To: design
Subject: kick-off, children's safety education companion robot

A toy brand that sells online wants a talking, dancing astronaut for a child's table. Children from three up hear safety stories, ask questions, pass voice messages to a parent and dance with it. Plan for 30,000 a year.

What it must do
- Play, previous, next, chat and menu must each have a control that a child finds by feel. It needs a friendly lit face and bright, metal-look accents.
- It uses 2.4 GHz home Wi-Fi and charges from the 5 V micro-USB lead that the brand already stocks. A parent must see the charge state with the robot switched off.
- It talks for four hours on a charge.
- It sways its body on its feet at least 60 times a minute, and must not wander off the table.
- The head turns 30 degrees each way.

Limits
- At most 220 mm high, 155 mm wide and 120 mm deep, and 700 g, to suit the brand's carton and a small child's hands.
- It stands on a 10 degree slope.
- It survives an 850 mm fall from a table. Parcels get no gentler treatment.
- It bears 100 N pressed on the head, and 2 N m of twist on the head.
- Toy safety rules apply. Nothing a child can grip comes off under a 90 N pull. A gap that moves never admits a 5 mm rod. A held foot must not hurt the child or the robot.
- Returned robots are opened, repaired and closed again with a hand tool, with no part broken.

Money
It sells at 69 dollars, so we can spend 21 dollars on a packed robot, with tooling spread over three years.

We have our own moulding shop, toolroom and assembly line. Around us are the usual toy-trade suppliers: die casters, stampers, spring and wire makers, turned parts, fasteners, rubber, foam, vinyl, textiles, plating, printing, circuit assembly, motors, cells and packaging.

# The design

The brief pulls two ways. The toy must move and invite handling, yet survive a table fall and never pinch. I take 600 g as the working mass. A fall of 850 mm then brings 0.6 × 9.81 × 0.85 = 5 J. That asks for tough, closed shells with nothing glued on that can shear off.

**One motor for the dance**

A motor in each leg plus one in the neck would give the liveliest robot, but it means three motors, three drivers and three gear trains in a 21-dollar product. I spend the money on one motor for both feet. The child turns the head by hand.

The simplest leg is a shin carried directly on a crank. For the 3.1 mm stroke I want, its throw would be 1.55 mm. The foot would then also slide 3.1 mm backwards each time it is down, which is 6.2 mm a turn for two feet. At 75 turns a minute the robot crosses a 500 mm table in little more than a minute.

So each shin hangs on a link that swings about a hip pin, with a parallel stay 30 mm above to keep the sole flat. An eccentric on a common shaft works each link. The foot goes down and up the same short arc, so nothing adds up to a step. The throw is 2 mm, 18 mm behind the hip, and the knee is 14 mm behind it: 4 × 14 / 18 = 3.1 mm. Across feet 77 mm apart that sways the body about 2.3 degrees.

Lifting the whole 6 N on one leg takes 6 × 14 / 18 × 2 = 9 N mm, or 0.009 N m before friction. A small brushed 130-size motor gives about 0.7 mN m at 9,000 rpm. Spur gears alone, at 3 to 1 a stage, need five stages to reach 120 to 1. A worm on a 24-tooth wheel, then 18 to 36 and 18 to 45 teeth, does it in three and also holds the feet where they stop. The worm costs efficiency. At an estimated 35% I get 0.7 × 120 × 0.35 = 29 mN m at 75 rpm, about three times the need before friction.

**A foot that may be held**

The motor could stall at an estimated 0.09 N m, so the output gear is loose on the shaft and drives through a sprung ratchet. The spring presses with 5.6 N, and 7 N as the ridges ride over. On 45 degree flanks at 4.75 mm radius that is 7 × 4.75 = 33 N mm before friction. I expect about 0.06 N m with friction, to be tested.

A finger between foot and belly is the other case. The eccentric presses the foot down by the link's stiff back, but lifts it only by a moulded leaf of about 0.7 N/mm. Over the full 4 mm of eccentric travel that is 2.8 N, or 3.6 N at the foot. The robot's own 6 N can still rest on a finger.

The belly gap is 0.5 mm with the foot lifted. A peg on the gear case stops a foot that is pulled down at 7.4 degrees, where the gap is 4.0 mm, before the play in the pins. This gap sets the throw. With 2.5 mm the body would sway about 3 degrees, but the gap would open (5 - 4) × 14 / 18 = 0.8 mm further, to 4.8 mm, and play and moulding scatter could use up the rest.

For 100 N on the head, the sway puts about 60% of the load on one foot: 64 N, or 64 × 14 / 18 = 50 N at the eccentric. That acts 8 mm outside the middle of the shaft's bush. The weakest section is the clip groove just inboard of that bush, 2.5 mm across: at most 50 × 8 / 1.53 = 260 MPa. This rules out a plastic shaft. Cold-headed bolt steel can take it if the order sets a yield point safely above that, and heading with rolled grooves saves turning a 48 mm bar.

**A head that turns, but only so far**

The hollow neck sits in a bore of the collar, with a retainer screwed on from below. A greased O-ring rubs on three short lands, at an estimated 0.04 N m, so the head turns before the feet slip. A lug on the retainer meets stops at 30 degrees. The 2 N m twist is 2000 / 22 = 91 N there, and a rib from stop to stop takes that thrust. The retainer's three screws, 9.5 mm out, pass on 2000 / 9.5 / 3 = 70 N each. The ribs that clock neck to helmet and collar to torso are 2 mm wide and see about 50 N each. Four head wires pass through an 11 mm bore with slack at each end.

**What fills the torso**

Four hours at an estimated 2 W is 8 Wh. A finger-size 0.8 Ah lithium cell holds 3 Wh, so I use an 18650 of 2.6 Ah: 2.6 × 3.7 = 9.6 Wh. It lies across the torso above the gear case, strapped to a frame. The main board stands upright in front of it, with the key board ahead of that behind the belly. The 40 mm speaker looks out of the back under a vented cup, so the whole torso is its back volume. The antenna sits on the front wall, some 30 mm below the plated collar.

Four keys share one rocking ring round a centre key, so five controls need only two mouldings. Both lie flush with the belly, and plain faces would leave only narrow gaps to guide a finger. So each key has a mark moulded on, 0.8 mm high: a triangle for play, a bar for previous, a cross for next, a disc for chat and three dots for menu. When a finger presses one key, posts under the ring land before a second switch can close.

A colour display for the face would take a large share of both the money and the 2 W. White lamps behind a diffusing panel give a fixed, friendly face. Five lamps behind holes in the collar show status, and two of them run from the charger's 5 V, so they work with the robot off, as long as it is plugged in.

**Making it**

At 30,000 a year nearly everything is injection moulded. The shells are PC-ABS for the fall, 2.5 mm thick, and helmet and torso are split into front and rear halves that draw straight apart. One-piece vinyl skins would be cheap and tough, but they can't carry accurate bosses. Bright trim is ABS, which plates well, and its flanges and hooks are trapped between or behind the shells, so no glue holds it.

Gears alternate acetal and nylon, which run better together than either on itself. The case is glass-filled nylon, since it must hold pressed bushes and pins. The eight leg pins make 240,000 a year, so they are cold headed. Motor, cell, speaker, switches, bushes, gear pins and clips are bought.

Snap-fitted or welded shells would save assembly time, but a returned robot must open and close again, so the shells are screwed together. Of 51 screws, 37 are the same 2.6 × 8.

**Putting it together and opening it**

The drive is built as a unit and screwed into the lower bowl, and the feet go onto the shins from below. Keys, microphone, key board and main board go into the front torso, then the base, frame and cell. The head's lead is plugged in through the open neck. The arms are trapped by the rear torso, which hangs on a single six-way plug. For repair, four screws release the back, with a loop of cable long enough to reach in and unplug it.

**Where it stands against the brief**

- Size: met, within 220 × 155 × 120 mm, at 200 high, 137 across the feet and 108 deep from the play key's mark to the port plug's tab.
- Mass: to be weighed. 600 g is only an estimate.
- Talking time: to be tested. The 2 W estimate gives 9.6 / 2 = 4.8 hours. Dancing shortens it.
- Sway rate: met, 9,000 / 120 = 75 a minute against 60. Staying in place on a real table is to be tested.
- Head turn: met, 30 degrees each way.
- Controls: each of the five has its key, with a raised mark of its own shape. Finding them by feel is to be tested: children must try which shapes they can tell apart.
- Accents: met, by plated collar, crest, ear caps and visor rim.
- Lit face, Wi-Fi, charging lead and charge lamps: each has its place, but lamps, radio, charger and USB socket aren't on the modelled boards yet and must be added. Radio range is to be tested.
- Slope: with the centre of mass near the axis and about 80 high, 10 degrees shifts it 14 mm, and the front pads reach 29 mm forward. To be tested.
- Fall (loose and in the parcel), head load and head twist: to be tested. The clip groove, the leg pins' tips, the retainer's screws and the clocking ribs are the places to watch. The pins' bending, with the load at the sole's outer edge, must be worked out first.
- 90 N pull: to be tested. The plug's strap sees 90 / 6.8 = 13 MPa.
- 5 mm rod: to be tested. The widest gap is 4.0 mm on paper, which leaves 1 mm for play in the pins and moulding scatter.
- Held foot: the clutch and leaf forces are to be tested, and so is the robot's 6 N on a finger. Before the clutch slips, a foot can push down with 60 / 2 × 18 / 14 = 39 N at mid-stroke, and more near the ends. If that hurts, the clutch needs a softer spring. The leaf is strained about 1.7% at worst, which is the price of its softness. If it tires when held again and again, it must be thinner.
- Other toy rules: loudness, cell heating and materials are still to be checked.
- Repair: met for shells, boards, cell and the drive as a unit. The leg pins are pressed in, so a worn leg or gear is changed with the whole drive, and the speaker with the board it is soldered to.
- Price: not costed. Parts, assembly, packing and tooling spread over 90,000 robots must be added up against the 21 dollars. One motor, the hand-turned neck, the fixed face, plastic gears and headed steel parts serve it.

design.py (build123d, millimetres) builds the pieces and their assembly, and ends with product, the parts list, where each made piece names the folder of its shop programs. Its other words: bodies: what moves as one, the first standing still; joins: how the copies of a body hold; joints: a tree, each at 0 in the pose drawn; stops: copies that meet at the end of a range; loops: pins that close a linkage; couples: gears, screws, belts and cables; followers: pushed along until they touch; cables: drawn only; order: each copy with the way it comes from, and how far; show: about six seconds of the product at work; along: threaded on before the wire is fixed; bends: pressed aside as the other moves; yearly: how many are made in a year; spec: the ratings, loads, sizes and flows of such a product; drives: what moves each axis. Part 1 of 3:

FILE: design.py
"""Children's safety education companion robot: a talking, dancing astronaut for the table.

z is up, the face looks along -y, +x is the robot's own left. Shells and trim are drawn about the robot's centre
line; gears, links, boards and standard parts about their own axes.
"""

import functools
import math

from build123d import *


# Walls, draft and screws
SHELL = 2.5  # wall of the outer shells
WALL = 2  # wall of inner mouldings
PLATE = 1.8  # wall of acetal and nylon pieces
THIN = 1.6  # wall of trim and keys
RIB = 1.2
DRAFT = 1
CORE_DRAFT = 0.6  # on long screw tubes
SHUT = 3  # where steel shuts on steel
PLAY = 0.1
LEAD_IN = 0.7
SCREW_D, SCREW_SHORT, SCREW_LONG, CASE_SCREW, STATUS_SCREW = 2.6, 8, 10, 20, 6
PILOT, CLEAR, BOSS, HEAD_ROOM, TUBE = 2.1, 2.9, 5.5, 5.4, 8.2  # for the 2.6 thread-forming screw
BOSS_FLOOR = 1.3  # skin left under a pilot hole
EAR_D = 7.4  # lug round a screw
LIP, LIP_H = 1.2, 1.5  # stepped joint between the halves
PCB = 1.6

# Bought units, by their data sheets
MIC_D, MIC_H, MIC_PORT, MIC_PITCH, MIC_PAD = 6, 2.7, 0.8, 2.2, 1.3  # electret capsule: can, sound hole and solder pads
SWITCH_L, SWITCH_H, SWITCH_T = 12.8, 6.5, 5.8  # the home switch's case
SWITCH_BELOW, SWITCH_PITCH, SWITCH_HOLE = 1.5, 6.5, 2  # its holes: above the foot, apart and across
LEVER_HINGE, LEVER, LEVER_HUB = (-4.4, 3.3), (13, 1, 2.2), 2.4
LEVER_SWING = 30  # each way from the middle, where its wiping contacts change over
TERMINALS, TERMINAL = (-5.08, 0, 5.08), (0.5, 3.5, 1.2)

# Helmet: rows of height, half width and half depth; it is deeper than wide along the ridge
HELMET = [(111, 41.2, 41.2), (121, 45, 45), (129, 47.5, 47.5), (138, 49.7, 49.7), (147, 50.7, 50.7), (156, 50.2, 50.2), (165, 47.8, 47.8), (172, 44.3, 44.3),
          (178, 40.2, 40.4), (183, 35.3, 36.4), (188, 28.4, 31), (192, 20.9, 25.2), (195, 14.9, 19.5), (197.5, 9.3, 12.6), (199.2, 4.5, 4.5)]
BALL = [(wide, z) for z, wide, _ in HELMET[:-3]] + [(12, 195.3), (3, 197.2)]  # the helmet without its ridge
CHIN_Z, CHIN_R = 113, 42  # flat underside
EAR_Z, EAR_X, EAR_R, CAP_R, CAP_X = 145.4, 52.3, 13.1, 10.5, 53.6
CAP_FLANGE_R, CAP_FLANGE, CAP_FLAT = 11.4, (48.8, 50.2), 10.9  # the flat is room for the gate mark
CREST_W, CREST_TIP, CREST_AXIS_Z, CREST_R, CREST_T, CREST_CORNER = 9.8, 186.6, 152.5, 47.5, 2.4, 4.2
CREST_END = 31.8  # its tips are blunt
CREST_TAB_Y, CREST_TAB_Z = 7, 191
CREST_SLOT, TROUGH_WALL, KEEL_L = CREST_W + 0.8, 1.3, 48  # the crest's keel stands in a trough of the helmet
TOUCH_Z, TOUCH_D, TOUCH_DOTS, DOT_D = 181, 7.4, 20, 0.6  # dotted ring that marks the touch spot
VISOR = [(0, 123.5), (23.4, 124.5), (33.2, 126.7), (39.6, 130.8), (42.5, 137.3), (43.3, 146.4), (42.3, 155.4), (39.7, 163.8), (35.2, 169.7), (29.3, 173), (18.6, 175.1), (0, 175.8)]
VISOR_Y = -30  # where the opening has these sizes
RIM_W, RIM_WALL, RIM_PROUD, RIM_FLANGE, RIM_DEEP, RIM_BACK = 2.2, 1.3, 0.5, 1.2, 4, -24
PANE = (1, 2.5)  # the window's two faces, under the helmet's skin
GATE_FLAT_X = 41.5  # room for the window's gate mark
FACE = [(0, 129.4), (13.6, 130), (23.4, 132.5), (27.8, 138.3), (29.3, 149), (28.3, 158.5), (24.4, 165.5), (18.6, 168.4), (0, 169.5)]
FACE_Y, FACE_Z = -20.4, 149.5
PANEL = (64, 44, 12, 0.5)  # width, height, corner, thickness
LIGHT_BOX, LIGHT_BOARD_Y = (60, 40, 11), -8
FACE_SCREWS = [(-10.5, 181), (10.5, 181), (-18, 119.7), (18, 119.7)]
LIGHT_SCREWS = [(-33.5, FACE_Z), (33.5, FACE_Z)]
HELMET_SCREWS, HELMET_JOINT_Y = [(-22, 181), (22, 181), (-35.5, 122.7), (35.5, 122.7)], -14
HELMET_RIBS, RIB_START, RIB_HIGH = ((-11, 11), (133, 151, 169)), 20, 7

# Neck and collar
NECK_TOP_R, NECK_WAIST_R, NECK_KNEE = 37.5, 27, (30.5, 110.3)
NECK_FLANGE_R, NECK_FLANGE = 39.6, (115, 116.5)
COLLAR_TOP, COLLAR_T, COLLAR_LAP, COLLAR_SUNK = 105.8, 2.4, 2.6, 1.6
SEAT_Z, JOURNAL_R, JOURNAL_END, NECK_PLAY = 103.5, 15.7, 98.5, 0.3  # the neck's bearing in the collar
O_RING, CABLE_BORE, NECK_SCREW_R = (28, 2), 11, 9.5
JOURNAL_L, RELIEF_R, LANDS, LAND_ANGLE = 2.1, 16.2, 3, 8  # the greased O-ring rubs on these lands alone, with about 0.04 N m
NECK_TURN, LUG_ANGLE, LUG_R = 30, 10, 24
KEY_W = 2  # ribs that clock neck and collar
COLLAR_HOLES, COLLAR_HOLE_D, COLLAR_PITCH, COLLAR_HOLE_Z = 5, 1.2, 3.3, 100.2
COLLAR_SPOTS = [(k - (COLLAR_HOLES - 1) / 2) * COLLAR_PITCH for k in range(COLLAR_HOLES)]
STATUS_BOARD, STATUS_Z, STATUS_SCREWS = (33, -35, -23.8), 98, [(-11.5, -27.4), (11.5, -27.4)]  # a lamp stands behind each hole; width, front and rear edge
STATUS_LEAD, STATUS_PITCH = (0, -25.8), 2.8

# Torso: radius and height of the pear; the neckline is a saddle about y
PEAR = [(41.8, 20), (44.6, 24), (47.9, 30), (51, 39), (52.6, 54), (49.7, 74), (43.6, 92), (39.4, 102.5), (37.1, 108)]
SEAM_Z, SEAM_R, SEAM_SLOPE = 24.2, 41.7, -0.06
NECKLINE_R, NECKLINE_AXIS_Z, NECKLINE_ROUND = 110, 205.3, 0.7
COLLAR_FOOT = NECKLINE_AXIS_Z - NECKLINE_R - COLLAR_LAP + 0.7  # at the front and the back
BOWL_R, BOWL_BOTTOM, BOWL_LIP_Z = 57.3, 4.2, 26
BOWL_Z = BOWL_BOTTOM + BOWL_R
PAD_Z, PAD, CENTRE_KEY, KEY_GAP, KEY_FLANGE = 51.6, (45.2, 32), (19, 12.6), 0.25, 1.1
MARK_H = 0.8  # the keys' raised marks stand this far above the belly
MIC_Z, MIC_HOLE, MIC_Y, BOOT_D, BOOT_L, BOOT_LIP = 74, 1.6, -46.4, 7.6, 3.8, 0.9
ARM = [(38.5, 100), (45.2, 94.7), (52.8, 85), (58.1, 75.4), (60.7, 63.3), (58.8, 53.6), (54.6, 46.4), (49, 41.3)]
ARM_AXIS = ((31.5, 99), (42, 40))
ARM_SEAM = [(0, 38.6), (9, 41.3), (16.3, 48.3), (20.3, 56), (22.5, 66), (20.2, 78), (14.6, 89), (8.5, 96), (5, 98.8), (0, 100.2)]
ARM_LUGS = [(53, 18.5, 43.3), (85, 16.5, 38.3)]  # height, middle along y, inner face
UPPER_SCREWS, LOWER_SCREWS = [(-30, 90.5), (30, 90.5)], [(-38, 32), (38, 32)]
BOWL_RIBS = (-14, 14)
LUG_Y = -7  # front of the bowl's lugs

# Inside the torso
KEY_BOARD_Y, KEY_BOARD_SCREWS = -38.5, [(-12, 73), (12, 73), (0, 31)]
KEY_SPOTS = [(0, 0), (-16, 0), (16, 0), (0, 11.3), (0, -11.3)]
TACT_H, TACT_TRAVEL = 7, 0.25
RING_PLAY, CENTRE_PLAY = 0.6, 0.85  # over the switches; the ring takes the centre key along without working its switch
FULCRUMS, FULCRUM_GAP = [(i * 10, k * 6.6) for i in (-1, 1) for k in (-1, 1)], 1  # these posts stop the rocking ring, past the longest stroke that a switch can need
CENTRE_KEY_UNDER = THIN + PLAY / 4
CUSHION, CUSHION_T, CUSHION_X = (3.6, 24, 1), 2.5, 6.6  # foam that returns the keys
RING_POSTS, CENTRE_POSTS, POST_D = [(i * CUSHION_X, k * 10) for i in (-1, 1) for k in (-1, 1)], [(-CUSHION_X, 0), (CUSHION_X, 0)], 2.4
POST_Y = KEY_BOARD_Y - CUSHION_T + 0.55
MAIN_BOARD, MAIN_Y, MAIN_Z, MAIN_PITCH = (60, 50), -31.5, 57.5, (53, 38)
MAIN_SCREWS = [(i * MAIN_PITCH[0] / 2, MAIN_Z + k * MAIN_PITCH[1] / 2) for i in (-1, 1) for k in (-1, 1)]
FRAME_Y, FRAME_T, FRAME_SCREWS, FRAME_BOTTOM = -16, 2.4, [(-38, 66), (38, 66)], 62.4
CELL_D, CELL_L, CELL_POCKET, CELL_Z = 18.6, 68, (19, 70), 76  # an 18650 with its protection
CELL_Y = FRAME_Y + FRAME_T + CELL_D / 2
SADDLE_X, STRAP_X, STRAP_W, STRAP_H = 24.5, 38.2, 10, 8
LEAD_WAY, LEAD_Z = (26, 65.3), 64.3  # the leads from behind lie on the gear case, and this notch of the frame keeps them off the legs
FOAM, FOAM_SQUEEZED, CELL_PAD, CELL_PAD_X, GASKET = 3, 2, (12, 8, 1), 27, (39.8, 33.6)
STRAP_Y = CELL_Y + CELL_D / 2 + FOAM_SQUEEZED
SPEAKER_D, SPEAKER_H, SPEAKER_RIM, SPEAKER_OPEN, SPEAKER_SEAT, SPEAKER_Z, SEAT_Y = 40, 10, 2.5, 34, 40.4, 65, 42.5
SPEAKER_Y = SEAT_Y - FOAM_SQUEEZED
CUP_SCREW_R, CUP_EAR_Y, CUP_EAR_T, CUP_BACK_Y = 25.5, 33.6, 2.4, 28.2
CUP_VENTS, CUP_VENT_D, CUP_VENT_R = 8, 7, 13.5  # the whole torso is the speaker's back volume
CUP_SCREWS = [(CUP_SCREW_R * math.cos(math.radians(a)), SPEAKER_Z + CUP_SCREW_R * math.sin(math.radians(a))) for a in (90, 210, 330)]
GRILLE_SLOT, GRILLE_PITCH, GRILLE_ROWS = 2.2, 4.4, (19, 28, 32, 33, 32, 28, 19)
PORT_Z, PORT_Y, PORT_WALL, PORT_BOARD_Y = 36, 42, 1.5, 37.2
USB_X, USB_WINDOW = -6.7, (8.4, 3.6)  # window for a micro-USB B socket
POWER_X, POWER_WINDOW, POWER_TRAVEL, POWER_LEVER = 7.8, (9.2, 5), 2, 9  # the lever stands 1 above the skin
USB_BAY, POWER_BAY = ((USB_X, PORT_Z - 0.9), (14, 12.2)), ((POWER_X, PORT_Z), (12, 10.4))  # middle and size
PLUG_T, PLUG_PLAY, PLUG_BEAD, PLUG_TAB = 5, 0.15, (0.25, 0.8), (7, 1.8, 7.5)  # only the bead touches the bay; the tab stands 3.5 above the skin
TETHER_Z, TETHER, TETHER_WAY, ANCHOR = 30.6, (4, 1.7), 10.5, (8, 2.3, 3)  # the plug's strap slides out as far as its anchor
NOTCH_Z = TETHER_Z + 1.4
PORT_SCREWS = [(-19.7, PORT_Z), (19.7, PORT_Z)]
ANTENNA = (30.6, 38.4, 40, 62)  # on the front wall, beside the main board
LIGHT_BOARD, KEY_BOARD, PORT_BOARD = (74, -29.5, 24), (45, -24.2, 25), (46, -8.5, 6.5)  # width, lower and upper edge
# Sockets on the main board, as x and z of the robot. Three look back, just above the gear case; three look up, and are reached through the open neck
SOCKETS = {"motor": (-10.6, 68), "port": (0.8, 68), "home": (11.8, 68), "cell": (-15.6, 78.2), "head": (-5.6, 78.6), "status": (4.3, 79.2), "keys": (12.8, 79.2), "mic": (19.8, 79.2)}
PIN_STEPS, UPWARD = {"motor": -2, "port": 2, "home": -1, "cell": 2, "head": 1.5, "status": 1, "keys": -1, "mic": -1}, ("cell", "head", "status")
ANTENNA_SOCKET, KEY_SOCKET, HEAD_SOCKET_Z, TOUCH_PAD_Z = (6.7, 60), (4.7, 72.6), 123.8, 166
PORT_SOCKET, SPEAKER_PADS = (15.2, 30.9), (2.6, 30.4)  # on the port board's inner side

# Dance drive, its places as y and z
MODULE, BACKLASH = 0.5, 0.08
WHEEL_TEETH, PINION_TEETH, MIDDLE_TEETH, OUTPUT_TEETH = 24, 18, 36, 45
WORM_PITCH_D, WORM_L, WORM_BORE, PRESSURE_ANGLE = 6, 12, 1.95, 20
WORM_LEAD, WORM_D, WORM_ROOT_D = math.pi * MODULE, WORM_PITCH_D + 2 * MODULE, WORM_PITCH_D - 2.5 * MODULE
CRANK = Vector(10, 33)
MIDDLE = CRANK - Vector(MODULE * (PINION_TEETH + OUTPUT_TEETH) / 2, 0)
WHEEL = MIDDLE + Vector(MODULE * (PINION_TEETH + MIDDLE_TEETH) / 2, 0).rotate(Axis.Z, 120)
MOTOR = Vector(-2.5, WHEEL.Y + (MODULE * WHEEL_TEETH + WORM_PITCH_D) / 2)  # middle of the motor's front
MOTOR_D, MOTOR_FLATS, MOTOR_L, MOTOR_BOSS, MOTOR_SHAFT = 20.1, 15.1, 25, 6.1, 2
MOTOR_TAGS, WORM_Y = 0.66 * MOTOR_D, MOTOR.X - 2
WHEEL_W, GEAR_W, HUB_X, OUTPUT_X, MIDDLE_X = 2.5, 3, 6.1, -4.9, 2.5
PIN_D, PIN_L, PIN_ROOM = 2, 20, 0.4  # room at each end of a gear pin
SHAFT_D, SHAFT_L, FLAT, SHAFT_CHAMFER = 3, 48, 1, 0.3
WHEEL_BORE, OUTPUT_BORE = PIN_D + 0.15, SHAFT_D + 0.15
DOG_D, DOG_X, RATCHET_TEETH, RATCHET_H = 13, -8.4, 6, 1
SHAFT_COLLAR_D, SHAFT_COLLAR_X = 4.6, (DOG_X - 1, DOG_X)  # the dog is pressed up to it
KNURL_D, KNURL_X = 3.2, (DOG_X, OUTPUT_X - 0.3)
CLIP_X, END_CLIP_X, CLIP_T, GROOVE_D, GROOVE_W, WASHER_T = 8.4, 22.1, 0.4, 2.5, 0.5, 0.5  # grooves for GB 896 E-clips, shallow enough to be rolled
GROOVES = (CLIP_X + CLIP_T / 2, END_CLIP_X + CLIP_T / 2, -END_CLIP_X - CLIP_T / 2)
SPRING_D, SPRING_WIRE, SPRING_COILS, SPRING_FREE = 6.8, 0.6, 4, 14
SPRING_L = CLIP_X - WASHER_T - OUTPUT_X - GEAR_W
CASE_Y, CASE_Z, CASE_X, CASE_T, CASE_CORNER = (-21.8, 24.4), (16, 63.3), 12.1, 1.8, 3
CASE_SCREWS = [(CASE_Y[0] + CASE_CORNER, CASE_Z[1] - CASE_CORNER), (CASE_Y[0] + CASE_CORNER, CASE_Z[0] + CASE_CORNER), (CASE_Y[1] - CASE_CORNER, CASE_Z[0] + CASE_CORNER)]
MOUNT_X, MOUNT_Y, MOUNT_Z = 7, (-26.5, 29.1), 24
BUSH_D, BUSH_L, BUSH_FLANGE, BUSH_T = 6, 4, 9, 1.5
THROW, SHEAVE_D, SHEAVE_X = 2, 10, (13.8, 22)
SEAT_GRIP = 0.03  # seats of pins and bushes are this much under size
HOME_HINGE = CRANK + Vector(9, SHEAVE_D / 2 + LEVER[1] / 2 + 0.04)  # the lever lies level on the left sheave when both feet are level
HOME, HOME_SCREW_D = HOME_HINGE - Vector(LEVER_HINGE).rotate(Axis.Z, 90), 1.6
HOME_SCREW, HOME_PEG = (HOME + Vector(0, way * SWITCH_PITCH / 2) for way in (-1, 1))

# Legs: a forked link and a parallel stay carry each shin. The sheave presses the foot down by the link's stiff back, and lifts it by a leaf
# that gives way at under 4 N, so the motor can't squeeze a finger between foot and belly
CAM_ARM, CAM_FACE, LEG_L, LEG_SLOPE = 18, 1, 14.5, 15  # the link's face for the sheave lies CAM_FACE above the hip
SWING = math.degrees(math.asin(THROW / CAM_ARM))
HIP = CRANK - Vector(CAM_ARM, SHEAVE_D / 2 + CAM_FACE)
THIGH, STAY = Vector(LEG_L, 0).rotate(Axis.Z, -LEG_SLOPE), Vector(0, 30)
KNEE = HIP + THIGH
KICK = THIGH.rotate(Axis.Z, SWING) - THIGH  # where a foot goes when it is lifted
LEG_STOP, STOP_PEG, STOP_D = 7.4, Vector(15.5, 18.8), 5  # a foot that is pulled down stops at this angle, on a peg of the case that the dance never reaches
SHIN_X, SHIN_T, LINK_T, EYE_L, EYE_D, END_PLAY = 28, 6, 3, 10.5, 7.8, 0.15
PIVOT_D, PIVOT_BORE, PIVOT_HEAD, PIVOT_TIP = 4, 4.12, (6, 1.2), (3, 5.8)
PIVOT_L = EYE_L + 2 * END_PLAY  # from the pin's head to its shoulder
HIP_X = SHIN_X - SHIN_T / 2 - PIVOT_L
LINK_X = HIP_X + PIVOT_L / 2
LEAF_T, LEAF_BEND, FORK_PLAY = 1.5, 4, 0.2  # 0.7 N/mm at the sheave, and 1.7% of strain with the foot held right down
LEAF_Z, LEAF_L = CAM_FACE + SHEAVE_D + FORK_PLAY, CAM_ARM + THROW + 2  # from the hip
SHIN_W, SHIN_Z, SHIN_SCREW_Y, SHIN_POCKET = 15, 4.8, 4.6, 1.7

# Feet
FOOT = [(29.4, 0.6), (28.6, 7.7), (25, 15), (18.3, 19.8), (9, 21.7), (2.5, 22.1)]
FOOT_LONG, FOOT_AT, TOE_OUT, FOOT_ROUND = 40, (38.7, 5.5), 12, 1
FOOT_GAP, FOOT_SIDE_GAP = 0.5, 0.4  # under the belly with the foot lifted; it opens to less than 5
SOLE_Z, SOLE_TOP, SOLE_NOTCH_R, SOLE_SCREWS = 0.6, 3.1, 19.5, [(50, -8), (48, 18)]
SOLE_RIBS, FOOT_RIBS = [(-4, 50), (3, 50), (19, 34)], (-17, 21)  # place and length; place alone
PAD_SPOTS, PAD_SIZE, PAD_FLANGE, PAD_FLANGE_T = (-31, 31), (18, 6), 1.3, 1.2  # the flange is shut in between sole and cover

LOW = (Align.CENTER, Align.CENTER, Align.MIN)
HIGH = (Align.CENTER, Align.CENTER, Align.MAX)
FRONT, REAR = -1, 1
LEFT, RIGHT = 1, -1


def lean(length, draft=DRAFT):
    return abs(length) * math.tan(math.radians(draft))


def across(y):
    """A sketch plane with x and z as its axes; it faces the front."""
    return Plane.XZ.offset(-y)


def block(x, y, z):
    return Solid.make_box(abs(x[1] - x[0]), abs(y[1] - y[0]), abs(z[1] - z[0]), Plane((min(x), min(y), min(z))))


def half(side):
    return block((-90, 90), (0, 90 * side), (-10, 220))


def peg(tip, root, d, draft=DRAFT):
    """A round post or core pin, d across at its tip."""
    way = Vector(root) - Vector(tip)
    plane = Plane(tip, z_dir=way)
    return Solid.make_cone(d / 2, d / 2 + lean(way.length, draft), way.length, plane) if draft else Solid.make_cylinder(d / 2, way.length, plane)


def pilot(mouth, end, d=PILOT):
    """A cored hole, d across at its mouth."""
    return peg(end, mouth, d - 2 * lean((Vector(end) - Vector(mouth)).length, CORE_DRAFT), CORE_DRAFT)


def seat(mouth, end, d):
    """A straight hole for a pin or bush, with a lead-in."""
    length = (Vector(end) - Vector(mouth)).length
    return ring([(0, 0), (d / 2 + 0.25, 0), (d / 2, LEAD_IN), (d / 2, length), (0, length)]).moved(Plane(mouth, z_dir=Vector(end) - Vector(mouth)).location)


def blade(tip, root, x_dir, size, draft=DRAFT):
    """A rib or lug with draft, of this size at its tip."""
    way = Vector(root) - Vector(tip)
    more, plane = lean(way.length, draft), Plane(tip, x_dir, way)
    corner = Plane(plane.from_local_coords((-size[0] / 2, size[1] / 2)), plane.x_dir, -plane.y_dir)
    return Solid.make_wedge(size[0], way.length, size[1], -more, -more, size[0] + more, size[1] + more, corner)


def ring(outline, axis=Axis.Z):
    """A body turned from the corners (x, z) of its section."""
    return Solid.revolve(Face(Wire.make_polygon([(x, 0, z) for x, z in outline])), 360, axis)


def inset(points, depth, tangents=None, count=24):
    """Points of a curve that runs depth inside the curve through these."""
    curve = Edge.make_spline([Vector(p) for p in points], tangents)
    steps = [k / count for k in range(count + 1)]
    return [tuple(curve @ t + (curve % t).rotate(Axis.Z, 90) * depth)[:2] for t in steps]


def turned(profile, depth=0):
    """A smooth upright body, or what lies depth under its skin."""
    points = [Vector(-r, 0, z) for r, z in inset(profile, depth)]
    ends = Wire.make_polygon([points[-1], (0, 0, points[-1].Z), (0, 0, points[0].Z), points[0]], close=False)
    return Solid.revolve(Face(Wire([Edge.make_spline(points), *ends.edges()])), 360, Axis.Z)


def outline(points, depth, plane):
    """A closed, symmetric curve from the points of its right half."""
    right = inset(points, depth, [(1, 0), (-1, 0)])
    step = math.dist(*right[:2])
    halves = [([plane.from_local_coords((hand * u, v)) for u, v in right], [plane.x_dir * step * hand * way for way in (1, -1)]) for hand in (LEFT, RIGHT)]
    return Wire([Edge.make_spline(through, ways, parameters=list(range(len(right))), scale=False) for through, ways in halves])


@functools.cache
def ball(depth):
    return turned(BALL, depth)


@functools.cache
def pear(depth):
    return turned(PEAR, depth)


def wall_y(profile, depth, x, z):
    """How far before or behind the centre line that skin lies at x and z."""
    points = inset(profile, depth, count=100)
    (r0, z0), (r1, z1) = next((a, b) for a, b in zip(points, points[1:]) if a[1] <= z <= b[1])
    return math.sqrt((r0 + (r1 - r0) * (z - z0) / (z1 - z0)) ** 2 - x ** 2)


def bosses(skin, spots, y, side):
    """Screw bosses from the wall on that side to the plane y, and their pilot holes."""
    profile = BALL if skin is ball else PEAR
    posts = [peg((x, y, z), (x, 60 * side, z), BOSS) & skin(LIP) for x, z in spots]
    pilots = [pilot((x, y, z), (x, side * (wall_y(profile, BOSS_FLOOR, x, z) - abs(x) / 30), z)) for x, z in spots]
    return posts, pilots


def tubes(skin, spots, y):
    """Tubes from the rear wall to the plane y, and the wells in which their screws sit."""
    posts = [peg((x, y, z), (x, 60, z), TUBE, CORE_DRAFT) & skin(LIP) for x, z in spots]
    wells = [peg((x, y + WALL, z), (x, 60, z), HEAD_ROOM, CORE_DRAFT) for x, z in spots]
    return posts, wells + [peg((x, y - 1, z), (x, y + WALL + 1, z), CLEAR, 0) for x, z in spots]


def joint_step(skin, side):
    """The rear half's lip, or the front half's rebate for it."""
    if side == REAR:
        return (skin(LIP + PLAY / 2) & block((-90, 90), (-LIP_H, 0.5), (0, 220))) - skin(SHELL + PLAY)
    return skin(LIP) & block((-90, 90), (-LIP_H - PLAY, 1), (0, 220))


# Head

@functools.cache
def helmet_skin(side):
    """One half of the helmet's outside; it leans in from the parting by the draft."""
    sections = []
    for z, wide, deep in HELMET:
        turns = [math.radians(15 * k) for k in range(13)]
        reach = [wide + (deep - wide) * math.sin(t) ** 4 for t in turns]
        points = [Vector(r * math.cos(t), side * r * round(math.sin(t), 9), z) for r, t in zip(reach, turns)]
        ways = [Vector(-lean(1), way * side, 0) * wide * turns[1] for way in (1, -1)]
        sections.append(Wire([Edge.make_spline(points, ways, parameters=list(range(13)), scale=False), Edge.make_line(points[-1], points[0])]))
    return Solid.make_loft(sections)


@functools.cache
def visor(depth):
    """The visor's opening, drawn in by depth; it narrows to the front."""
    return Solid.make_loft([outline(VISOR, depth + math.copysign(lean(y - VISOR_Y), VISOR_Y - y), across(y)) for y in (-5, -56)], ruled=True)


def foremost(edges):
    """The two halves of the visor's edge that reaches furthest to the front."""
    return edges.filter_by(lambda edge: edge.length > 100).sort_by(lambda edge: edge.bounding_box().min.Y)[:2]


def crest_way(side, grow=0, draft=CORE_DRAFT):
    """The crest's slot as seen from the front, round at the bottom and widest on the parting."""
    with BuildPart(mode=Mode.PRIVATE) as way:
        with BuildSketch(across(-LIP_H - 0.5 if side == REAR else 0)):
            with Locations((0, CREST_TIP + 15)):
                RectangleRounded(CREST_SLOT + 2 * grow, 30 + 2 * grow, CREST_CORNER + grow)
        extrude(amount=-45 * side, taper=draft)
    return way.part


def crest_trough(side):
    """Closes the crest's slot from below."""
    start = -LIP_H if side == REAR else -LIP_H - PLAY
    hooks = block((-10, 10), (-CREST_TAB_Y - THIN, CREST_TAB_Y + THIN), (CREST_TAB_Z - 0.4, 205))
    return (crest_way(side, TROUGH_WALL, -CORE_DRAFT) & ball(LIP) & block((-10, 10), (start, 50 * side), (180, 205))) - hooks


def ear_ring(section, hand=LEFT):
    return ring([(hand * x, EAR_Z + r) for x, r in section], Axis((0, 0, EAR_Z), (1, 0, 0)))


def ear_boss(hand):
    with BuildPart(mode=Mode.PRIVATE) as boss:
        with BuildSketch(Plane((0, 0, EAR_Z), (hand, 0, 0), (0, -1, 0))):
            with BuildLine():
                Polyline((46.5, EAR_R + 3.5), (46.9, 0), (EAR_X + 0.2, 0), (EAR_X, EAR_R - 0.8))
                RadiusArc((EAR_X, EAR_R - 0.8), (EAR_X - 0.8, EAR_R), -0.9)
                RadiusArc((EAR_X - 0.8, EAR_R), (46.5, EAR_R + 3.5), 6.5)
            make_face()
        revolve(axis=Axis((0, 0, EAR_Z), (1, 0, 0)))
    return boss.part


def helmet_ribs():
    """A grid inside the back of the helmet."""
    upright, level = HELMET_RIBS
    blades = [blade((x, RIB_START, EAR_Z + 10), (x, 54, EAR_Z + 10), (1, 0, 0), (1, 70), CORE_DRAFT) for x in upright]
    blades += [blade((0, RIB_START, z), (0, 54, z), (1, 0, 0), (100, 1), CORE_DRAFT) for z in level]
    return [(rib & ball(LIP)) - ball(SHELL + RIB_HIGH) for rib in blades]


def helmet_half(side):
    inner, outer = CAP_FLANGE
    low, high = NECK_FLANGE
    with BuildPart(mode=Mode.PRIVATE) as shell:
        add(helmet_skin(side))
        add(ball(SHELL) & ring([(0, high), (NECK_TOP_R, high + 1.6), (50, high + 2.4), (60, 140), (60, 210), (0, 210)]), mode=Mode.SUBTRACT)
        add([ear_boss(hand) & half(side) for hand in (LEFT, RIGHT)])
        ears = peg((-60, 0, EAR_Z), (60, 0, EAR_Z), 2 * EAR_R + side * PLAY, 0)
        add(joint_step(ball, side) - ears, mode=Mode.ADD if side == REAR else Mode.SUBTRACT)
        # underside with the neck's hole
        add(ring([(0, 105), (50, 105), (50, CHIN_Z + 8), (CHIN_R - 0.5, CHIN_Z + 0.2), (NECK_TOP_R + 0.2, CHIN_Z), (NECK_TOP_R + 0.2, low),
                  (NECK_FLANGE_R + 0.2, low + 0.1), (NECK_FLANGE_R + 0.2, high), (NECK_TOP_R - 3, high + 0.3), (NECK_TOP_R - 3, high + 2.1), (0, high + 3)]), mode=Mode.SUBTRACT)
        if side == FRONT:
            add(visor(0), mode=Mode.SUBTRACT)
            chamfer(foremost(shell.edges()), 0.8)
            add([blade((x, HELMET_JOINT_Y - 1, z - 3.5), (x, -40, z - 3.5), (1, 0, 0), (3, 3)) & ball(SHELL - 0.5) for x, z in HELMET_SCREWS[2:]])  # webs under the lower bosses
            for spots, y in ((FACE_SCREWS, FACE_Y - THIN), (HELMET_SCREWS, HELMET_JOINT_Y)):
                posts, pilots = bosses(ball, spots, y, FRONT)
                add(posts)
                add(pilots, mode=Mode.SUBTRACT)
            dots = [(spot.position.X, TOUCH_Z + spot.position.Y) for spot in PolarLocations(TOUCH_D / 2, TOUCH_DOTS, start_angle=9)]
            add([peg((x, -wall_y(BALL, DOT_D / 2, x, z), z), (x, -50, z), DOT_D, 0) for x, z in dots], mode=Mode.SUBTRACT)
        else:
            add(helmet_ribs())
            add([blade((x, 0.5, z - 3.5), (x, 40, z - 3.5), (1, 0, 0), (6, 3), CORE_DRAFT) & ball(SHELL - 0.5) for x, z in HELMET_SCREWS[2:]])  # webs under the lower tubes
            posts, wells = tubes(ball, HELMET_SCREWS, HELMET_JOINT_Y)
            add(posts)
            add(wells, mode=Mode.SUBTRACT)
        for hand in (LEFT, RIGHT):  # groove for the ear cap's flange
            add(ear_ring([(40, 0), (40, CAP_R - 0.8), (inner - 0.2, CAP_R - 0.8), (inner - PLAY, CAP_FLANGE_R + PLAY), (outer, CAP_FLANGE_R + PLAY),
                          (outer + PLAY, CAP_R + PLAY), (56, CAP_R + PLAY), (56, 0)], hand), mode=Mode.SUBTRACT)
        add(crest_trough(side))
        add(crest_way(side), mode=Mode.SUBTRACT)
        if side == REAR:
            add(block((-KEY_W / 2, KEY_W / 2), (NECK_TOP_R + 0.6, NECK_FLANGE_R + 0.6), (low - 0.5, high + 0.6)))
    return shell.part


def make_front_helmet():
    return helmet_half(FRONT)


def make_rear_helmet():
    return helmet_half(REAR)


def crest_ends(reach=55):
    """The crest as seen from the front."""
    with BuildPart(mode=Mode.PRIVATE) as prism:
        with BuildSketch(across(reach)):
            with Locations((0, CREST_TIP + 15.45)):
                RectangleRounded(CREST_W + 0.2, 30, CREST_CORNER)
        extrude(amount=2 * reach)
    return prism.part


def crest_tab(y, width):
    return blade((0, y, CREST_TAB_Z), (0, y, 205), (1, 0, 0), (width, THIN))


def make_crest():
    axis = Axis((0, 0, CREST_AXIS_Z), (1, 0, 0))
    top, side = CREST_AXIS_Z + CREST_R, CREST_W / 2
    with BuildPart() as crest:
        with BuildSketch(Plane.XZ):
            with Locations((0, top - CREST_T / 2)):
                Rectangle(CREST_W, CREST_T)
            fillet(vertices().group_by(Axis.Y)[-1], 0.9)
        revolve(axis=axis)
        add(crest_ends(CREST_END), mode=Mode.INTERSECT)
        keel = blade((0, 0, CREST_TIP), (0, 0, top), (1, 0, 0), (RIB, KEEL_L), CORE_DRAFT)
        add(keel & peg((-side, 0, CREST_AXIS_Z), (side, 0, CREST_AXIS_Z), 2 * CREST_R - CREST_T, 0) & crest_way(FRONT, -0.05) + crest_way(FRONT, -0.05).mirror(Plane.XZ))
        for y in (-CREST_TAB_Y, CREST_TAB_Y):  # tabs hook under the helmet
            stem = ring([(0, CREST_TAB_Z), (side + 0.25, CREST_TAB_Z), (side + 0.15, top - CREST_T - 0.2), (0, top - CREST_T - 0.2)]).moved(Pos(0, y))
            add([crest_tab(y, CREST_W + 5) & room for room in (stem, ball(SHELL + PLAY))])
    return crest.part


def make_ear_cap():
    inner, outer = (x - CAP_FLANGE[0] for x in CAP_FLANGE)
    rim, top = EAR_X - CAP_FLANGE[0] + 0.3, CAP_X - CAP_FLANGE[0]
    with BuildPart() as cap:
        with BuildSketch(Plane.XZ):
            with BuildLine():
                Polyline((CAP_R - 1.5, rim - 1.3), (CAP_R - 1.4, inner), (CAP_FLANGE_R, inner), (CAP_FLANGE_R, outer), (CAP_R, outer + 0.07), (CAP_R - 0.05, rim))
                TangentArc((0, top), (CAP_R - 0.05, rim), tangent=(1, 0))
                Line((0, top), (0, top - THIN))
                TangentArc((0, top - THIN), (CAP_R - 1.5, rim - 1.3), tangent=(1, 0))
            make_face()
        revolve(axis=Axis.Z)
        split(bisect_by=across(CAP_FLAT))
    return cap.part


def make_visor_rim():
    with BuildPart() as rim:
        add(ball(-RIM_PROUD) & visor(-RIM_FLANGE))
        add(ball(RIM_DEEP), mode=Mode.SUBTRACT)
        add(block((-60, 60), (-55, -6), (115, 185)) - ball(SHELL + PLAY / 2) - visor(PLAY), mode=Mode.SUBTRACT)
        add(visor(RIM_W), mode=Mode.SUBTRACT)
        add(ball(PANE[0]) & visor(RIM_WALL), mode=Mode.SUBTRACT)  # rebate for the window
        split(bisect_by=across(RIM_BACK))
        chamfer(foremost(rim.edges()), 0.8)
    return rim.part


def make_visor_window():
    with BuildPart() as window:
        add(ball(PANE[0] + 0.03) & visor(RIM_WALL + PLAY))
        add(ball(PANE[1]), mode=Mode.SUBTRACT)
        split(bisect_by=Plane.YZ.offset(GATE_FLAT_X), keep=Keep.BOTTOM)
    return window.part


def face_ears():
    """The four lugs that surround and light box share."""
    with BuildSketch(mode=Mode.PRIVATE) as ears:
        for x, z in FACE_SCREWS:
            SlotCenterPoint((x, z + math.copysign(6.5, FACE_Z - z)), (x, z), EAR_D - 1.2)
        with Locations(*FACE_SCREWS):
            Circle(CLEAR / 2, mode=Mode.SUBTRACT)
    return ears.sketch


def make_face_surround():
    behind = PANE[1] + 0.03
    with BuildPart() as surround:
        add(visor(RIM_W + 0.2) & ball(behind) & block((-60, 60), (-60, FACE_Y), (110, 190)))
        with BuildSketch(across(FACE_Y)):
            add(face_ears())
        extrude(amount=THIN)
        add(Solid.make_loft([outline(VISOR, RIM_W + 2.2 - lean(y - FACE_Y, CORE_DRAFT), across(y)) for y in (FACE_Y - WALL, -56)], ruled=True), mode=Mode.SUBTRACT)
        add(Solid.extrude(Face(outline(FACE, 0, across(FACE_Y + 1))), (0, -4, 0)), mode=Mode.SUBTRACT)
    return surround.part


def make_face_panel():
    with BuildPart() as panel:
        with BuildSketch():
            RectangleRounded(*PANEL[:3])
        extrude(amount=PANEL[3])
    return panel.part


def make_light_box():
    wide, high, corner = LIGHT_BOX
    with BuildPart() as box:
        with BuildSketch(across(FACE_Y)):
            add(face_ears())
            with Locations((0, FACE_Z)):
                RectangleRounded(PANEL[0] + 10, PANEL[1] + 4, PANEL[2] + 2)
        extrude(amount=-THIN)
        with BuildSketch(across(FACE_Y + THIN)):
            with Locations((0, FACE_Z)):
                RectangleRounded(wide + 2 * WALL, high + 2 * WALL, corner + WALL)
        extrude(amount=FACE_Y + THIN - LIGHT_BOARD_Y, taper=DRAFT)
        add([peg((x, LIGHT_BOARD_Y, z), (x, FACE_Y + THIN, z), BOSS) for x, z in LIGHT_SCREWS])
        with BuildSketch(across(FACE_Y)):
            with Locations((0, FACE_Z)):
                RectangleRounded(wide, high, corner)
        extrude(amount=FACE_Y - LIGHT_BOARD_Y, taper=DRAFT, mode=Mode.SUBTRACT)
        with BuildSketch(across(FACE_Y)):  # seat of the face panel
            with Locations((0, FACE_Z)):
                RectangleRounded(PANEL[0] + 0.4, PANEL[1] + 0.4, PANEL[2] + 0.2)
        extrude(amount=-PANEL[3], mode=Mode.SUBTRACT)
        add([pilot((x, LIGHT_BOARD_Y, z), (x, FACE_Y + THIN, z)) for x, z in LIGHT_SCREWS], mode=Mode.SUBTRACT)
    return box.part


def make_touch_foil():
    with BuildPart() as foil:
        add(peg((0, -20, TOUCH_Z), (0, -50, TOUCH_Z), TOUCH_D, 0) & ball(SHELL + 0.02))
        add(ball(SHELL + 0.17), mode=Mode.SUBTRACT)
    return foil.part


# Neck

def neck_screws():
    return PolarLocations(NECK_SCREW_R, 3, start_angle=90)


def sector(radii, angles, z, height, draft=0):
    """A piece of a ring about z, between two angles; it thickens upward by the draft."""
    more = lean(height, draft)
    section = Face(Wire.make_polygon([(radii[0], 0, z), (radii[1], 0, z), (radii[1] + more, 0, z + height), (radii[0] - more, 0, z + height)]))
    return Solid.revolve(section.rotate(Axis.Z, angles[0]), angles[1] - angles[0], Axis.Z)


def make_neck():
    low, high = NECK_FLANGE
    floor, (knee_r, knee_z), hub = SEAT_Z + SHELL, NECK_KNEE, O_RING[0] / 2
    with BuildPart() as neck:
        with BuildSketch(Plane.XZ):
            with BuildLine():
                Polyline((NECK_WAIST_R, COLLAR_TOP + 0.5), (NECK_WAIST_R - 0.1, SEAT_Z), (JOURNAL_R - NECK_PLAY / 2, SEAT_Z), (JOURNAL_R - NECK_PLAY / 2, SEAT_Z - JOURNAL_L), (hub + PLAY, SEAT_Z - JOURNAL_L), (hub + PLAY, SEAT_Z),
                         (CABLE_BORE / 2, SEAT_Z), (CABLE_BORE / 2, floor), (NECK_WAIST_R - SHELL, floor), (NECK_WAIST_R - 1.8, COLLAR_TOP + 2.8), (knee_r - 1.4, knee_z + 2.1), (NECK_TOP_R - SHELL, CHIN_Z + 1.6),
                         (NECK_TOP_R - SHELL + 0.1, high), (NECK_FLANGE_R, high - 0.05), (NECK_FLANGE_R, low + 0.1), (NECK_TOP_R, low), (NECK_TOP_R, CHIN_Z - 0.1))
                RadiusArc((NECK_TOP_R, CHIN_Z - 0.1), NECK_KNEE, 45)
                RadiusArc(NECK_KNEE, (NECK_WAIST_R, COLLAR_TOP + 0.5), -7)
            make_face()
        revolve(axis=Axis.Z)
        with Locations((0, 0, SEAT_Z)), neck_screws():
            Cone(BOSS / 2 + 0.15, BOSS / 2, SCREW_SHORT, align=LOW)
            add(pilot((0, 0, 0), (0, 0, SCREW_SHORT)), mode=Mode.SUBTRACT)
        add(block((-KEY_W / 2 - PLAY, KEY_W / 2 + PLAY), (NECK_TOP_R + 0.4, 45), (low - 1, high + 1)), mode=Mode.SUBTRACT)
    return neck.part


def make_neck_retainer():
    hub, top = O_RING[0] / 2, JOURNAL_END - NECK_PLAY
    with BuildPart() as retainer:
        add(ring([(CABLE_BORE / 2, SEAT_Z), (hub - 0.4, SEAT_Z), (hub - 0.04, SEAT_Z - 0.4), (hub + 0.04, top), (LUG_R - 4, top), (LUG_R - 4, top - PLATE), (hub - 1.4, top - PLATE),
                  (hub - 1.55, SEAT_Z - PLATE), (CABLE_BORE / 2, SEAT_Z - PLATE)]))
        add(sector((LUG_R - 5, LUG_R), (90 - LUG_ANGLE, 90 + LUG_ANGLE), top - PLATE, PLATE))  # turns between the collar's stops
        with Locations((0, 0, SEAT_Z)), neck_screws():
            Hole(CLEAR / 2)
    return retainer.part


def neckline(drop=0):
    """All that lies above the torso's upper edge, or above a line drop lower; it rises from the parting by the draft."""
    radius = NECKLINE_R + drop
    section = [(0, -60, 0), (0, -60, radius - lean(60)), (0, 0, radius), (0, 60, radius - lean(60)), (0, 60, 0)]
    return Solid.revolve(Face(Wire.make_polygon([(x, y, NECKLINE_AXIS_Z + z) for x, y, z in section])), 360, Axis((0, 0, NECKLINE_AXIS_Z), (0, 1, 0)))


def collar_pins():
    return [peg((x, -34, COLLAR_HOLE_Z), (x, -43, COLLAR_HOLE_Z), COLLAR_HOLE_D - 0.1, CORE_DRAFT) for x in COLLAR_SPOTS]


def collar_notch():
    """Takes the rib that clocks the collar."""
    return block((-KEY_W / 2 - PLAY, KEY_W / 2 + PLAY), (30, 50), (90, COLLAR_FOOT + 1.4))


def make_collar():
    under, seat_r = COLLAR_TOP - COLLAR_T, NECK_WAIST_R + 0.2
    with BuildPart() as collar:
        add(pear(COLLAR_SUNK + PLAY / 2) & block((-50, 50), (-50, 50), (90, COLLAR_TOP)))
        fillet(collar.faces().sort_by(Axis.Z)[-1].edges(), 1.2)
        add(neckline(COLLAR_LAP), mode=Mode.INTERSECT)
        add(pear(COLLAR_SUNK + COLLAR_T) & block((-50, 50), (-50, 50), (88, under)), mode=Mode.SUBTRACT)
        add(ring([(0, under + 0.5), (seat_r + THIN, under + 0.5), (seat_r + THIN - 0.1, SEAT_Z - THIN), (RELIEF_R + THIN + 0.1, SEAT_Z - THIN), (RELIEF_R + THIN, JOURNAL_END), (0, JOURNAL_END)]))
        add(ring([(0, COLLAR_TOP + 1), (seat_r + 0.1, COLLAR_TOP + 1), (seat_r, SEAT_Z), (JOURNAL_R + 0.3, SEAT_Z), (JOURNAL_R - 0.04, SEAT_Z - 0.3), (JOURNAL_R + 0.04, JOURNAL_END + 0.4),
                  (JOURNAL_R + 0.4, JOURNAL_END), (JOURNAL_R + 0.4, 90), (0, 90)]), mode=Mode.SUBTRACT)
        reliefs = [(90 + 360 * k / LANDS + LAND_ANGLE / 2, 90 + 360 * (k + 1) / LANDS - LAND_ANGLE / 2) for k in range(LANDS)]
        add([sector((JOURNAL_R - 1, RELIEF_R), angles, JOURNAL_END, SEAT_Z - JOURNAL_L - JOURNAL_END) for angles in reliefs], mode=Mode.SUBTRACT)
        add([peg((x, y, STATUS_Z + PCB), (x, y, under + 0.5), BOSS) for x, y in STATUS_SCREWS])  # for the status board
        add([pilot((x, y, STATUS_Z + PCB), (x, y, COLLAR_TOP - 0.9)) for x, y in STATUS_SCREWS], mode=Mode.SUBTRACT)
        for hand in (LEFT, RIGHT):  # stops of the neck
            face = Vector(LUG_R - 1.7, 0).rotate(Axis.Z, 90 + hand * (NECK_TURN + LUG_ANGLE))
            middle = face + face.normalized().rotate(Axis.Z, 90 * hand) * (THIN / 2 + 0.04)
            add(blade(middle + Vector(0, 0, JOURNAL_END - WALL), middle + Vector(0, 0, SEAT_Z - 1), face.normalized(), (3.8, THIN)))
        behind = NECK_TURN + LUG_ANGLE + 2  # a rib runs from stop to stop and takes their thrust
        add(sector((LUG_R - 2.5, LUG_R - 2.5 + THIN), (90 + behind, 450 - behind), JOURNAL_END - WALL + 0.2, SEAT_Z - JOURNAL_END + 0.6, DRAFT))
        add(collar_pins(), mode=Mode.SUBTRACT)
        add(collar_notch(), mode=Mode.SUBTRACT)
    return collar.part


# Torso

def stadium(size, grow=0):
    """A key's outline, drawn through the belly."""
    with BuildPart(mode=Mode.PRIVATE) as prism:
        with BuildSketch(across(-35)):
            with Locations((0, PAD_Z)):
                SlotOverall(*(length + 2 * (grow + lean(15)) for length in size))
        extrude(amount=25, taper=DRAFT)
    return prism.part


@functools.cache
def arm_way(depth, hand=LEFT):
    """The arm's opening, drawn in by depth."""
    return Solid.extrude(Face(outline(ARM_SEAM, depth, Plane.YZ.offset(33 * hand))), (35 * hand, 0, 0))


def port_bay(bay, grow, y):
    middle, (width, height) = bay
    with BuildPart(mode=Mode.PRIVATE) as prism:
        with BuildSketch(across(y)):
            with Locations(middle):
                RectangleRounded(width + 2 * grow, height + 2 * grow, 2 + grow)
        extrude(amount=-15, taper=-DRAFT)
    return prism.part


def under_seam():
    """All that lies below the joint of torso and bowl."""
    return ring([(0, 0), (60, 0), (60, SEAM_Z + SEAM_SLOPE * (60 - SEAM_R)), (SEAM_R - 3, SEAM_Z - 3 * SEAM_SLOPE), (0, SEAM_Z - 3 * SEAM_SLOPE)])


def torso_half(side):
    with BuildPart(mode=Mode.PRIVATE) as shell:
        add((pear(0) & half(side)) - neckline())
        fillet(shell.edges().filter_by(lambda edge: edge.bounding_box().min.Z > COLLAR_FOOT and edge.bounding_box().size.Y > 10), NECKLINE_ROUND)
        add(pear(SHELL), mode=Mode.SUBTRACT)
        add(joint_step(pear, side), mode=Mode.ADD if side == REAR else Mode.SUBTRACT)
        add(neckline(), mode=Mode.SUBTRACT)
        add(under_seam(), mode=Mode.SUBTRACT)
        add([arm_way(0, hand) for hand in (LEFT, RIGHT)], mode=Mode.SUBTRACT)
        # rebate and shelf for the collar, and T-ribs behind the arms' lugs
        add(pear(LIP) & block((-16, 16), (20 * side, 60 * side), (COLLAR_FOOT - 1.8, COLLAR_FOOT + 2)) - pear(SHELL + 1.3) - neckline(1))
        add(pear(COLLAR_SUNK) & neckline(COLLAR_LAP + PLAY / 2), mode=Mode.SUBTRACT)
        for z, y, x in ARM_LUGS:
            for hand in (LEFT, RIGHT):
                rib_x, web_x = hand * (x - RIB / 2 - 1.5 * PLAY), hand * (x - 2.6)
                add([blade((rib_x, side * (y - 2), z), (rib_x, side * 40, z), (1, 0, 0), (RIB, 6), CORE_DRAFT) & pear(LIP),
                     blade((web_x, side * y, z), (web_x, side * 40, z), (1, 0, 0), (3.8, RIB), CORE_DRAFT) & pear(LIP)])
        if side == REAR:
            add(block((-KEY_W / 2, KEY_W / 2), (20, 60), (COLLAR_FOOT - 1, COLLAR_FOOT + 1.2)) & pear(LIP) - pear(SHELL + 1.1))
    return shell.part


def make_front_torso():
    with BuildPart() as shell:
        add(torso_half(FRONT))
        add(stadium(PAD), mode=Mode.SUBTRACT)
        add(pear(COLLAR_SUNK - 0.3) & block((-2.5, 2.5), (-50, -30), (COLLAR_FOOT - 0.7, COLLAR_FOOT + 0.9)), mode=Mode.SUBTRACT)  # room for the collar's gate mark
        seats = ((KEY_BOARD_SCREWS, KEY_BOARD_Y), (MAIN_SCREWS, MAIN_Y), (FRAME_SCREWS + UPPER_SCREWS, FRAME_Y), (LOWER_SCREWS, LUG_Y))
        for spots, y in seats:
            posts, pilots = bosses(pear, spots, y, FRONT)
            add(posts)
            add(pilots, mode=Mode.SUBTRACT)
        add(peg((0, MIC_Y + BOOT_L - 0.8, MIC_Z), (0, -60, MIC_Z), BOOT_D + 2) & pear(LIP))  # the microphone's pocket
        add([peg((0, MIC_Y, MIC_Z), (0, MIC_Y + BOOT_L, MIC_Z), BOOT_D), peg((0, MIC_Y + 1, MIC_Z), (0, -60, MIC_Z), MIC_HOLE, 0)], mode=Mode.SUBTRACT)
    return shell.part


def make_rear_torso():
    with BuildPart() as shell:
        add(torso_half(REAR))
        for spots, y in ((UPPER_SCREWS, FRAME_Y + FRAME_T), (LOWER_SCREWS, LUG_Y + WALL)):
            posts, wells = tubes(pear, spots, y)
            add(posts)
            add(wells, mode=Mode.SUBTRACT)
        add((peg((0, SEAT_Y, SPEAKER_Z), (0, 60, SPEAKER_Z), SPEAKER_D) - peg((0, 61, SPEAKER_Z), (0, SEAT_Y - 1, SPEAKER_Z), SPEAKER_D - 4.4)) & pear(LIP))
        with BuildSketch(across(SEAT_Y)):
            for k, long in enumerate(GRILLE_ROWS):
                with Locations((0, SPEAKER_Z + (k - (len(GRILLE_ROWS) - 1) / 2) * GRILLE_PITCH)):
                    SlotOverall(long, GRILLE_SLOT)
        extrude(amount=-15, mode=Mode.SUBTRACT)
        add([port_bay(bay, PORT_WALL, PORT_Y - PORT_WALL) & pear(LIP) for bay in (USB_BAY, POWER_BAY)])
        add([port_bay(bay, 0, PORT_Y) for bay in (USB_BAY, POWER_BAY)], mode=Mode.SUBTRACT)
        with BuildSketch(across(PORT_Y + 1)):
            with Locations((USB_X, PORT_Z)):
                RectangleRounded(*USB_WINDOW, 0.5)
            with Locations((POWER_X, PORT_Z)):
                RectangleRounded(*POWER_WINDOW, 0.3)
            with Locations((USB_X, TETHER_Z - TETHER[1] / 2 - 0.2)):  # the anchor goes in by the window and down this slot; the socket then shuts it in
                Rectangle(TETHER[0] + 0.5, PORT_Z - TETHER_Z, align=(Align.CENTER, Align.MIN))
        extrude(amount=3, mode=Mode.SUBTRACT)
        for spots, y in ((CUP_SCREWS, CUP_EAR_Y), (PORT_SCREWS, PORT_BOARD_Y)):
            posts, pilots = bosses(pear, spots, y, REAR)
            add(posts)
            add(pilots, mode=Mode.SUBTRACT)
    return shell.part


def flipper(depth):
    """The arm's swelling, turned about a leaning axis inside the torso."""
    points = [Vector(x, 0, z) for x, z in inset(ARM[::-1], depth)]
    top, bottom = (Vector(x, 0, z) for x, z in ARM_AXIS)
    ends = Wire.make_polygon([points[-1], top, bottom, points[0]], close=False)
    axis = Axis(top, bottom - top)
    return Solid.revolve(Face(Wire([Edge.make_spline(points), *ends.edges()])).rotate(axis, 180), 360, axis)


def arm_lugs():
    """They reach behind the torso's wall."""
    return [blade((x, side * y, z), (60, side * y, z), (0, 1, 0), (5.6, WALL)) for z, y, x in ARM_LUGS for side in (FRONT, REAR)]

def make_arm():
    with BuildPart() as arm:
        add(pear(0) & arm_way(KEY_GAP))
        add(flipper(0) - pear(LIP) & arm_way(KEY_GAP + 0.3))
        add([pear(SHELL), flipper(SHELL)], mode=Mode.SUBTRACT)
        add(pear(COLLAR_SUNK) & block((30, 50), (-15, 15), (98.9, 103)), mode=Mode.SUBTRACT)  # rebate for the collar
        outside = block((33, 66), (-30, 30), (40, 95)) - pear(SHELL + PLAY / 2) - arm_way(KEY_GAP + PLAY)
        add([(lug & pear(LIP)) - outside for lug in arm_lugs()])
    return arm.part


def shin_slot():
    """The bowl's opening for the left shin and its stroke."""
    return blade((SHIN_X, KNEE.X, SEAM_Z - 1), (SHIN_X, KNEE.X, 0), (1, 0, 0), (SHIN_T + 1.8, SHIN_W + 3))


def make_bowl():
    mounts = [(hand * MOUNT_X, y) for hand in (LEFT, RIGHT) for y in MOUNT_Y]
    centre = Plane((0, 0, BOWL_Z))
    with BuildPart() as bowl:
        add(Solid.make_sphere(BOWL_R, centre) & under_seam())
        add(ring([(0, SEAM_Z - 1), (SEAM_R - 0.15, SEAM_Z - 1), (SEAM_R - 0.2, BOWL_LIP_Z), (0, BOWL_LIP_Z)]))
        add(Solid.make_sphere(BOWL_R - SHELL, centre) & peg((0, 0, 0), (0, 0, 40), 2 * (SEAM_R - 2.3)), mode=Mode.SUBTRACT)
        inside = Solid.make_sphere(BOWL_R - LIP, centre)
        add([peg((x, y, MOUNT_Z), (x, y, 0), BOSS) & inside for x, y in mounts])
        add([blade((0, y, CASE_Z[0] - 1), (0, y, 0), (1, 0, 0), (80, RIB)) & inside for y in BOWL_RIBS])
        add([blade((hand * MOUNT_X, 0, CASE_Z[0] - 1), (hand * MOUNT_X, 0, 0), (1, 0, 0), (RIB, 80)) & inside for hand in (LEFT, RIGHT)])
        add([pilot((x, y, MOUNT_Z), (x, y, 0)) & Solid.make_sphere(BOWL_R - BOSS_FLOOR, centre) for x, y in mounts], mode=Mode.SUBTRACT)
        for x, z in LOWER_SCREWS:  # lugs for the torso's lower screws
            lug = blade((x * 0.97, LUG_Y + WALL / 2, z + 3.7), (x * 0.97, LUG_Y + WALL / 2, 10), (1, 0, 0), (9, WALL - 0.14), CORE_DRAFT)
            add(lug & inside & peg((0, 0, 40), (0, 0, 0), 2 * SEAM_R - 1.2, CORE_DRAFT))
            add(peg((x, LUG_Y - 1, z), (x, LUG_Y + WALL + 1, z), CLEAR, 0), mode=Mode.SUBTRACT)
        add([shin_slot(), shin_slot().mirror(Plane.YZ)], mode=Mode.SUBTRACT)
    return bowl.part


def key_posts(spots, y):
    """Posts from a key's back to the plane y."""
    return [peg((x, y, PAD_Z + z), (x, -wall_y(PEAR, THIN / 2, x, PAD_Z + z), PAD_Z + z), POST_D, CORE_DRAFT) for x, z in spots]


def key_marks(number):
    """What a child feels on that key, in the order of KEY_SPOTS: a triangle, a bar, a cross, a disc and three dots."""
    x, z = KEY_SPOTS[number][0], PAD_Z + KEY_SPOTS[number][1]
    root, tip = -45, -56
    dot = lambda d, aside=0: peg((x + aside, tip, z), (x + aside, root, z), d)
    bar = lambda wide, high: blade((x, tip, z), (x, root, z), (1, 0, 0), (wide, high))
    corners = lambda y, r: Wire.make_polygon([(x - r / 2, y, z - 0.87 * r), (x + r, y, z), (x - r / 2, y, z + 0.87 * r)])
    triangle = Solid.make_loft([corners(root, 3.8), corners(tip, 3.8 - 2 * lean(tip - root))], ruled=True)
    shapes = [[triangle], [bar(6, 1.6)], [bar(6, 1.6) + bar(1.6, 6)], [dot(4.6)], [dot(1.8, aside) for aside in (-3, 0, 3)]]
    return [(shape & pear(-MARK_H)) - pear(THIN / 4) for shape in shapes[number]]


def make_key_ring():
    with BuildPart() as key:
        add(pear(0) & stadium(PAD, KEY_FLANGE))
        add([pear(SHELL + PLAY + RIB), pear(THIN) & stadium(PAD, -KEY_GAP - 1.5)], mode=Mode.SUBTRACT)
        add(stadium(PAD, 3) - pear(SHELL + PLAY / 4) - stadium(PAD, -KEY_GAP), mode=Mode.SUBTRACT)
        add(stadium(CENTRE_KEY, KEY_GAP / 2), mode=Mode.SUBTRACT)
        add(key_posts(KEY_SPOTS[1:], KEY_BOARD_Y - TACT_H - RING_PLAY) + key_posts(RING_POSTS, POST_Y) + key_posts(FULCRUMS, KEY_BOARD_Y - FULCRUM_GAP))
        add([mark for number in range(1, 5) for mark in key_marks(number)])
    return key.part


def make_centre_key():
    with BuildPart() as key:
        add(pear(0) & stadium(CENTRE_KEY, KEY_FLANGE))
        add([pear(CENTRE_KEY_UNDER + RIB), pear(THIN) & stadium(CENTRE_KEY, -1.4)], mode=Mode.SUBTRACT)
        add(stadium(CENTRE_KEY, 3) - pear(CENTRE_KEY_UNDER) - stadium(CENTRE_KEY, -KEY_GAP / 4), mode=Mode.SUBTRACT)
        add(key_posts(KEY_SPOTS[:1], KEY_BOARD_Y - TACT_H - CENTRE_PLAY) + key_posts(CENTRE_POSTS, POST_Y + RING_PLAY - CENTRE_PLAY))
        add(key_marks(0))
    return key.part


def make_key_cushion():
    with BuildPart() as cushion:
        with BuildSketch():
            RectangleRounded(*CUSHION)
        extrude(amount=CUSHION_T)
    return cushion.part


def make_mic_boot():
    with BuildPart() as boot:
        Cylinder(BOOT_D / 2 + 0.05, BOOT_L, align=LOW)
        with Locations((0, 0, BOOT_LIP)):
            Cylinder(MIC_D / 2 - 0.17, BOOT_L, align=LOW, mode=Mode.SUBTRACT)
        Hole(MIC_HOLE)
    return boot.part


def make_port_plug():
    """Lies in its bay with z toward the inside. The strap has 7 mm2 and bears over 200 N in TPU."""
    (_, middle), (width, height) = USB_BAY
    strap, end, (bead, bead_w) = TETHER_Z - middle, PORT_WALL + TETHER_WAY, PLUG_BEAD
    with BuildPart() as plug:
        with BuildSketch():
            RectangleRounded(width - 2 * PLUG_PLAY, height - 2 * PLUG_PLAY, 2 - PLUG_PLAY)
        extrude(amount=-PLUG_T, taper=DRAFT)
        with BuildSketch():
            RectangleRounded(width + 2 * (bead - PLUG_PLAY), height + 2 * (bead - PLUG_PLAY), 2 + bead - PLUG_PLAY)
        extrude(amount=-bead_w)
        with BuildSketch():
            with Locations((0, PORT_Z + 0.7 - middle)):
                RectangleRounded(width - 2 * RIB - 2 * PLUG_PLAY, USB_WINDOW[1] + 2.8, 1)
        extrude(amount=THIN - PLUG_T, taper=DRAFT, mode=Mode.SUBTRACT)
        add(blade((0, height / 4, -PLUG_T - PLUG_TAB[2]), (0, height / 4, -PLUG_T), (1, 0, 0), PLUG_TAB[:2]))
        add(blade((0, strap, end), (0, strap, 0), (1, 0, 0), TETHER, CORE_DRAFT))
        with Locations((0, strap + TETHER[1] / 2, end)):
            Box(*ANCHOR, align=(Align.CENTER, Align.MAX, Align.MIN))
    return plug.part
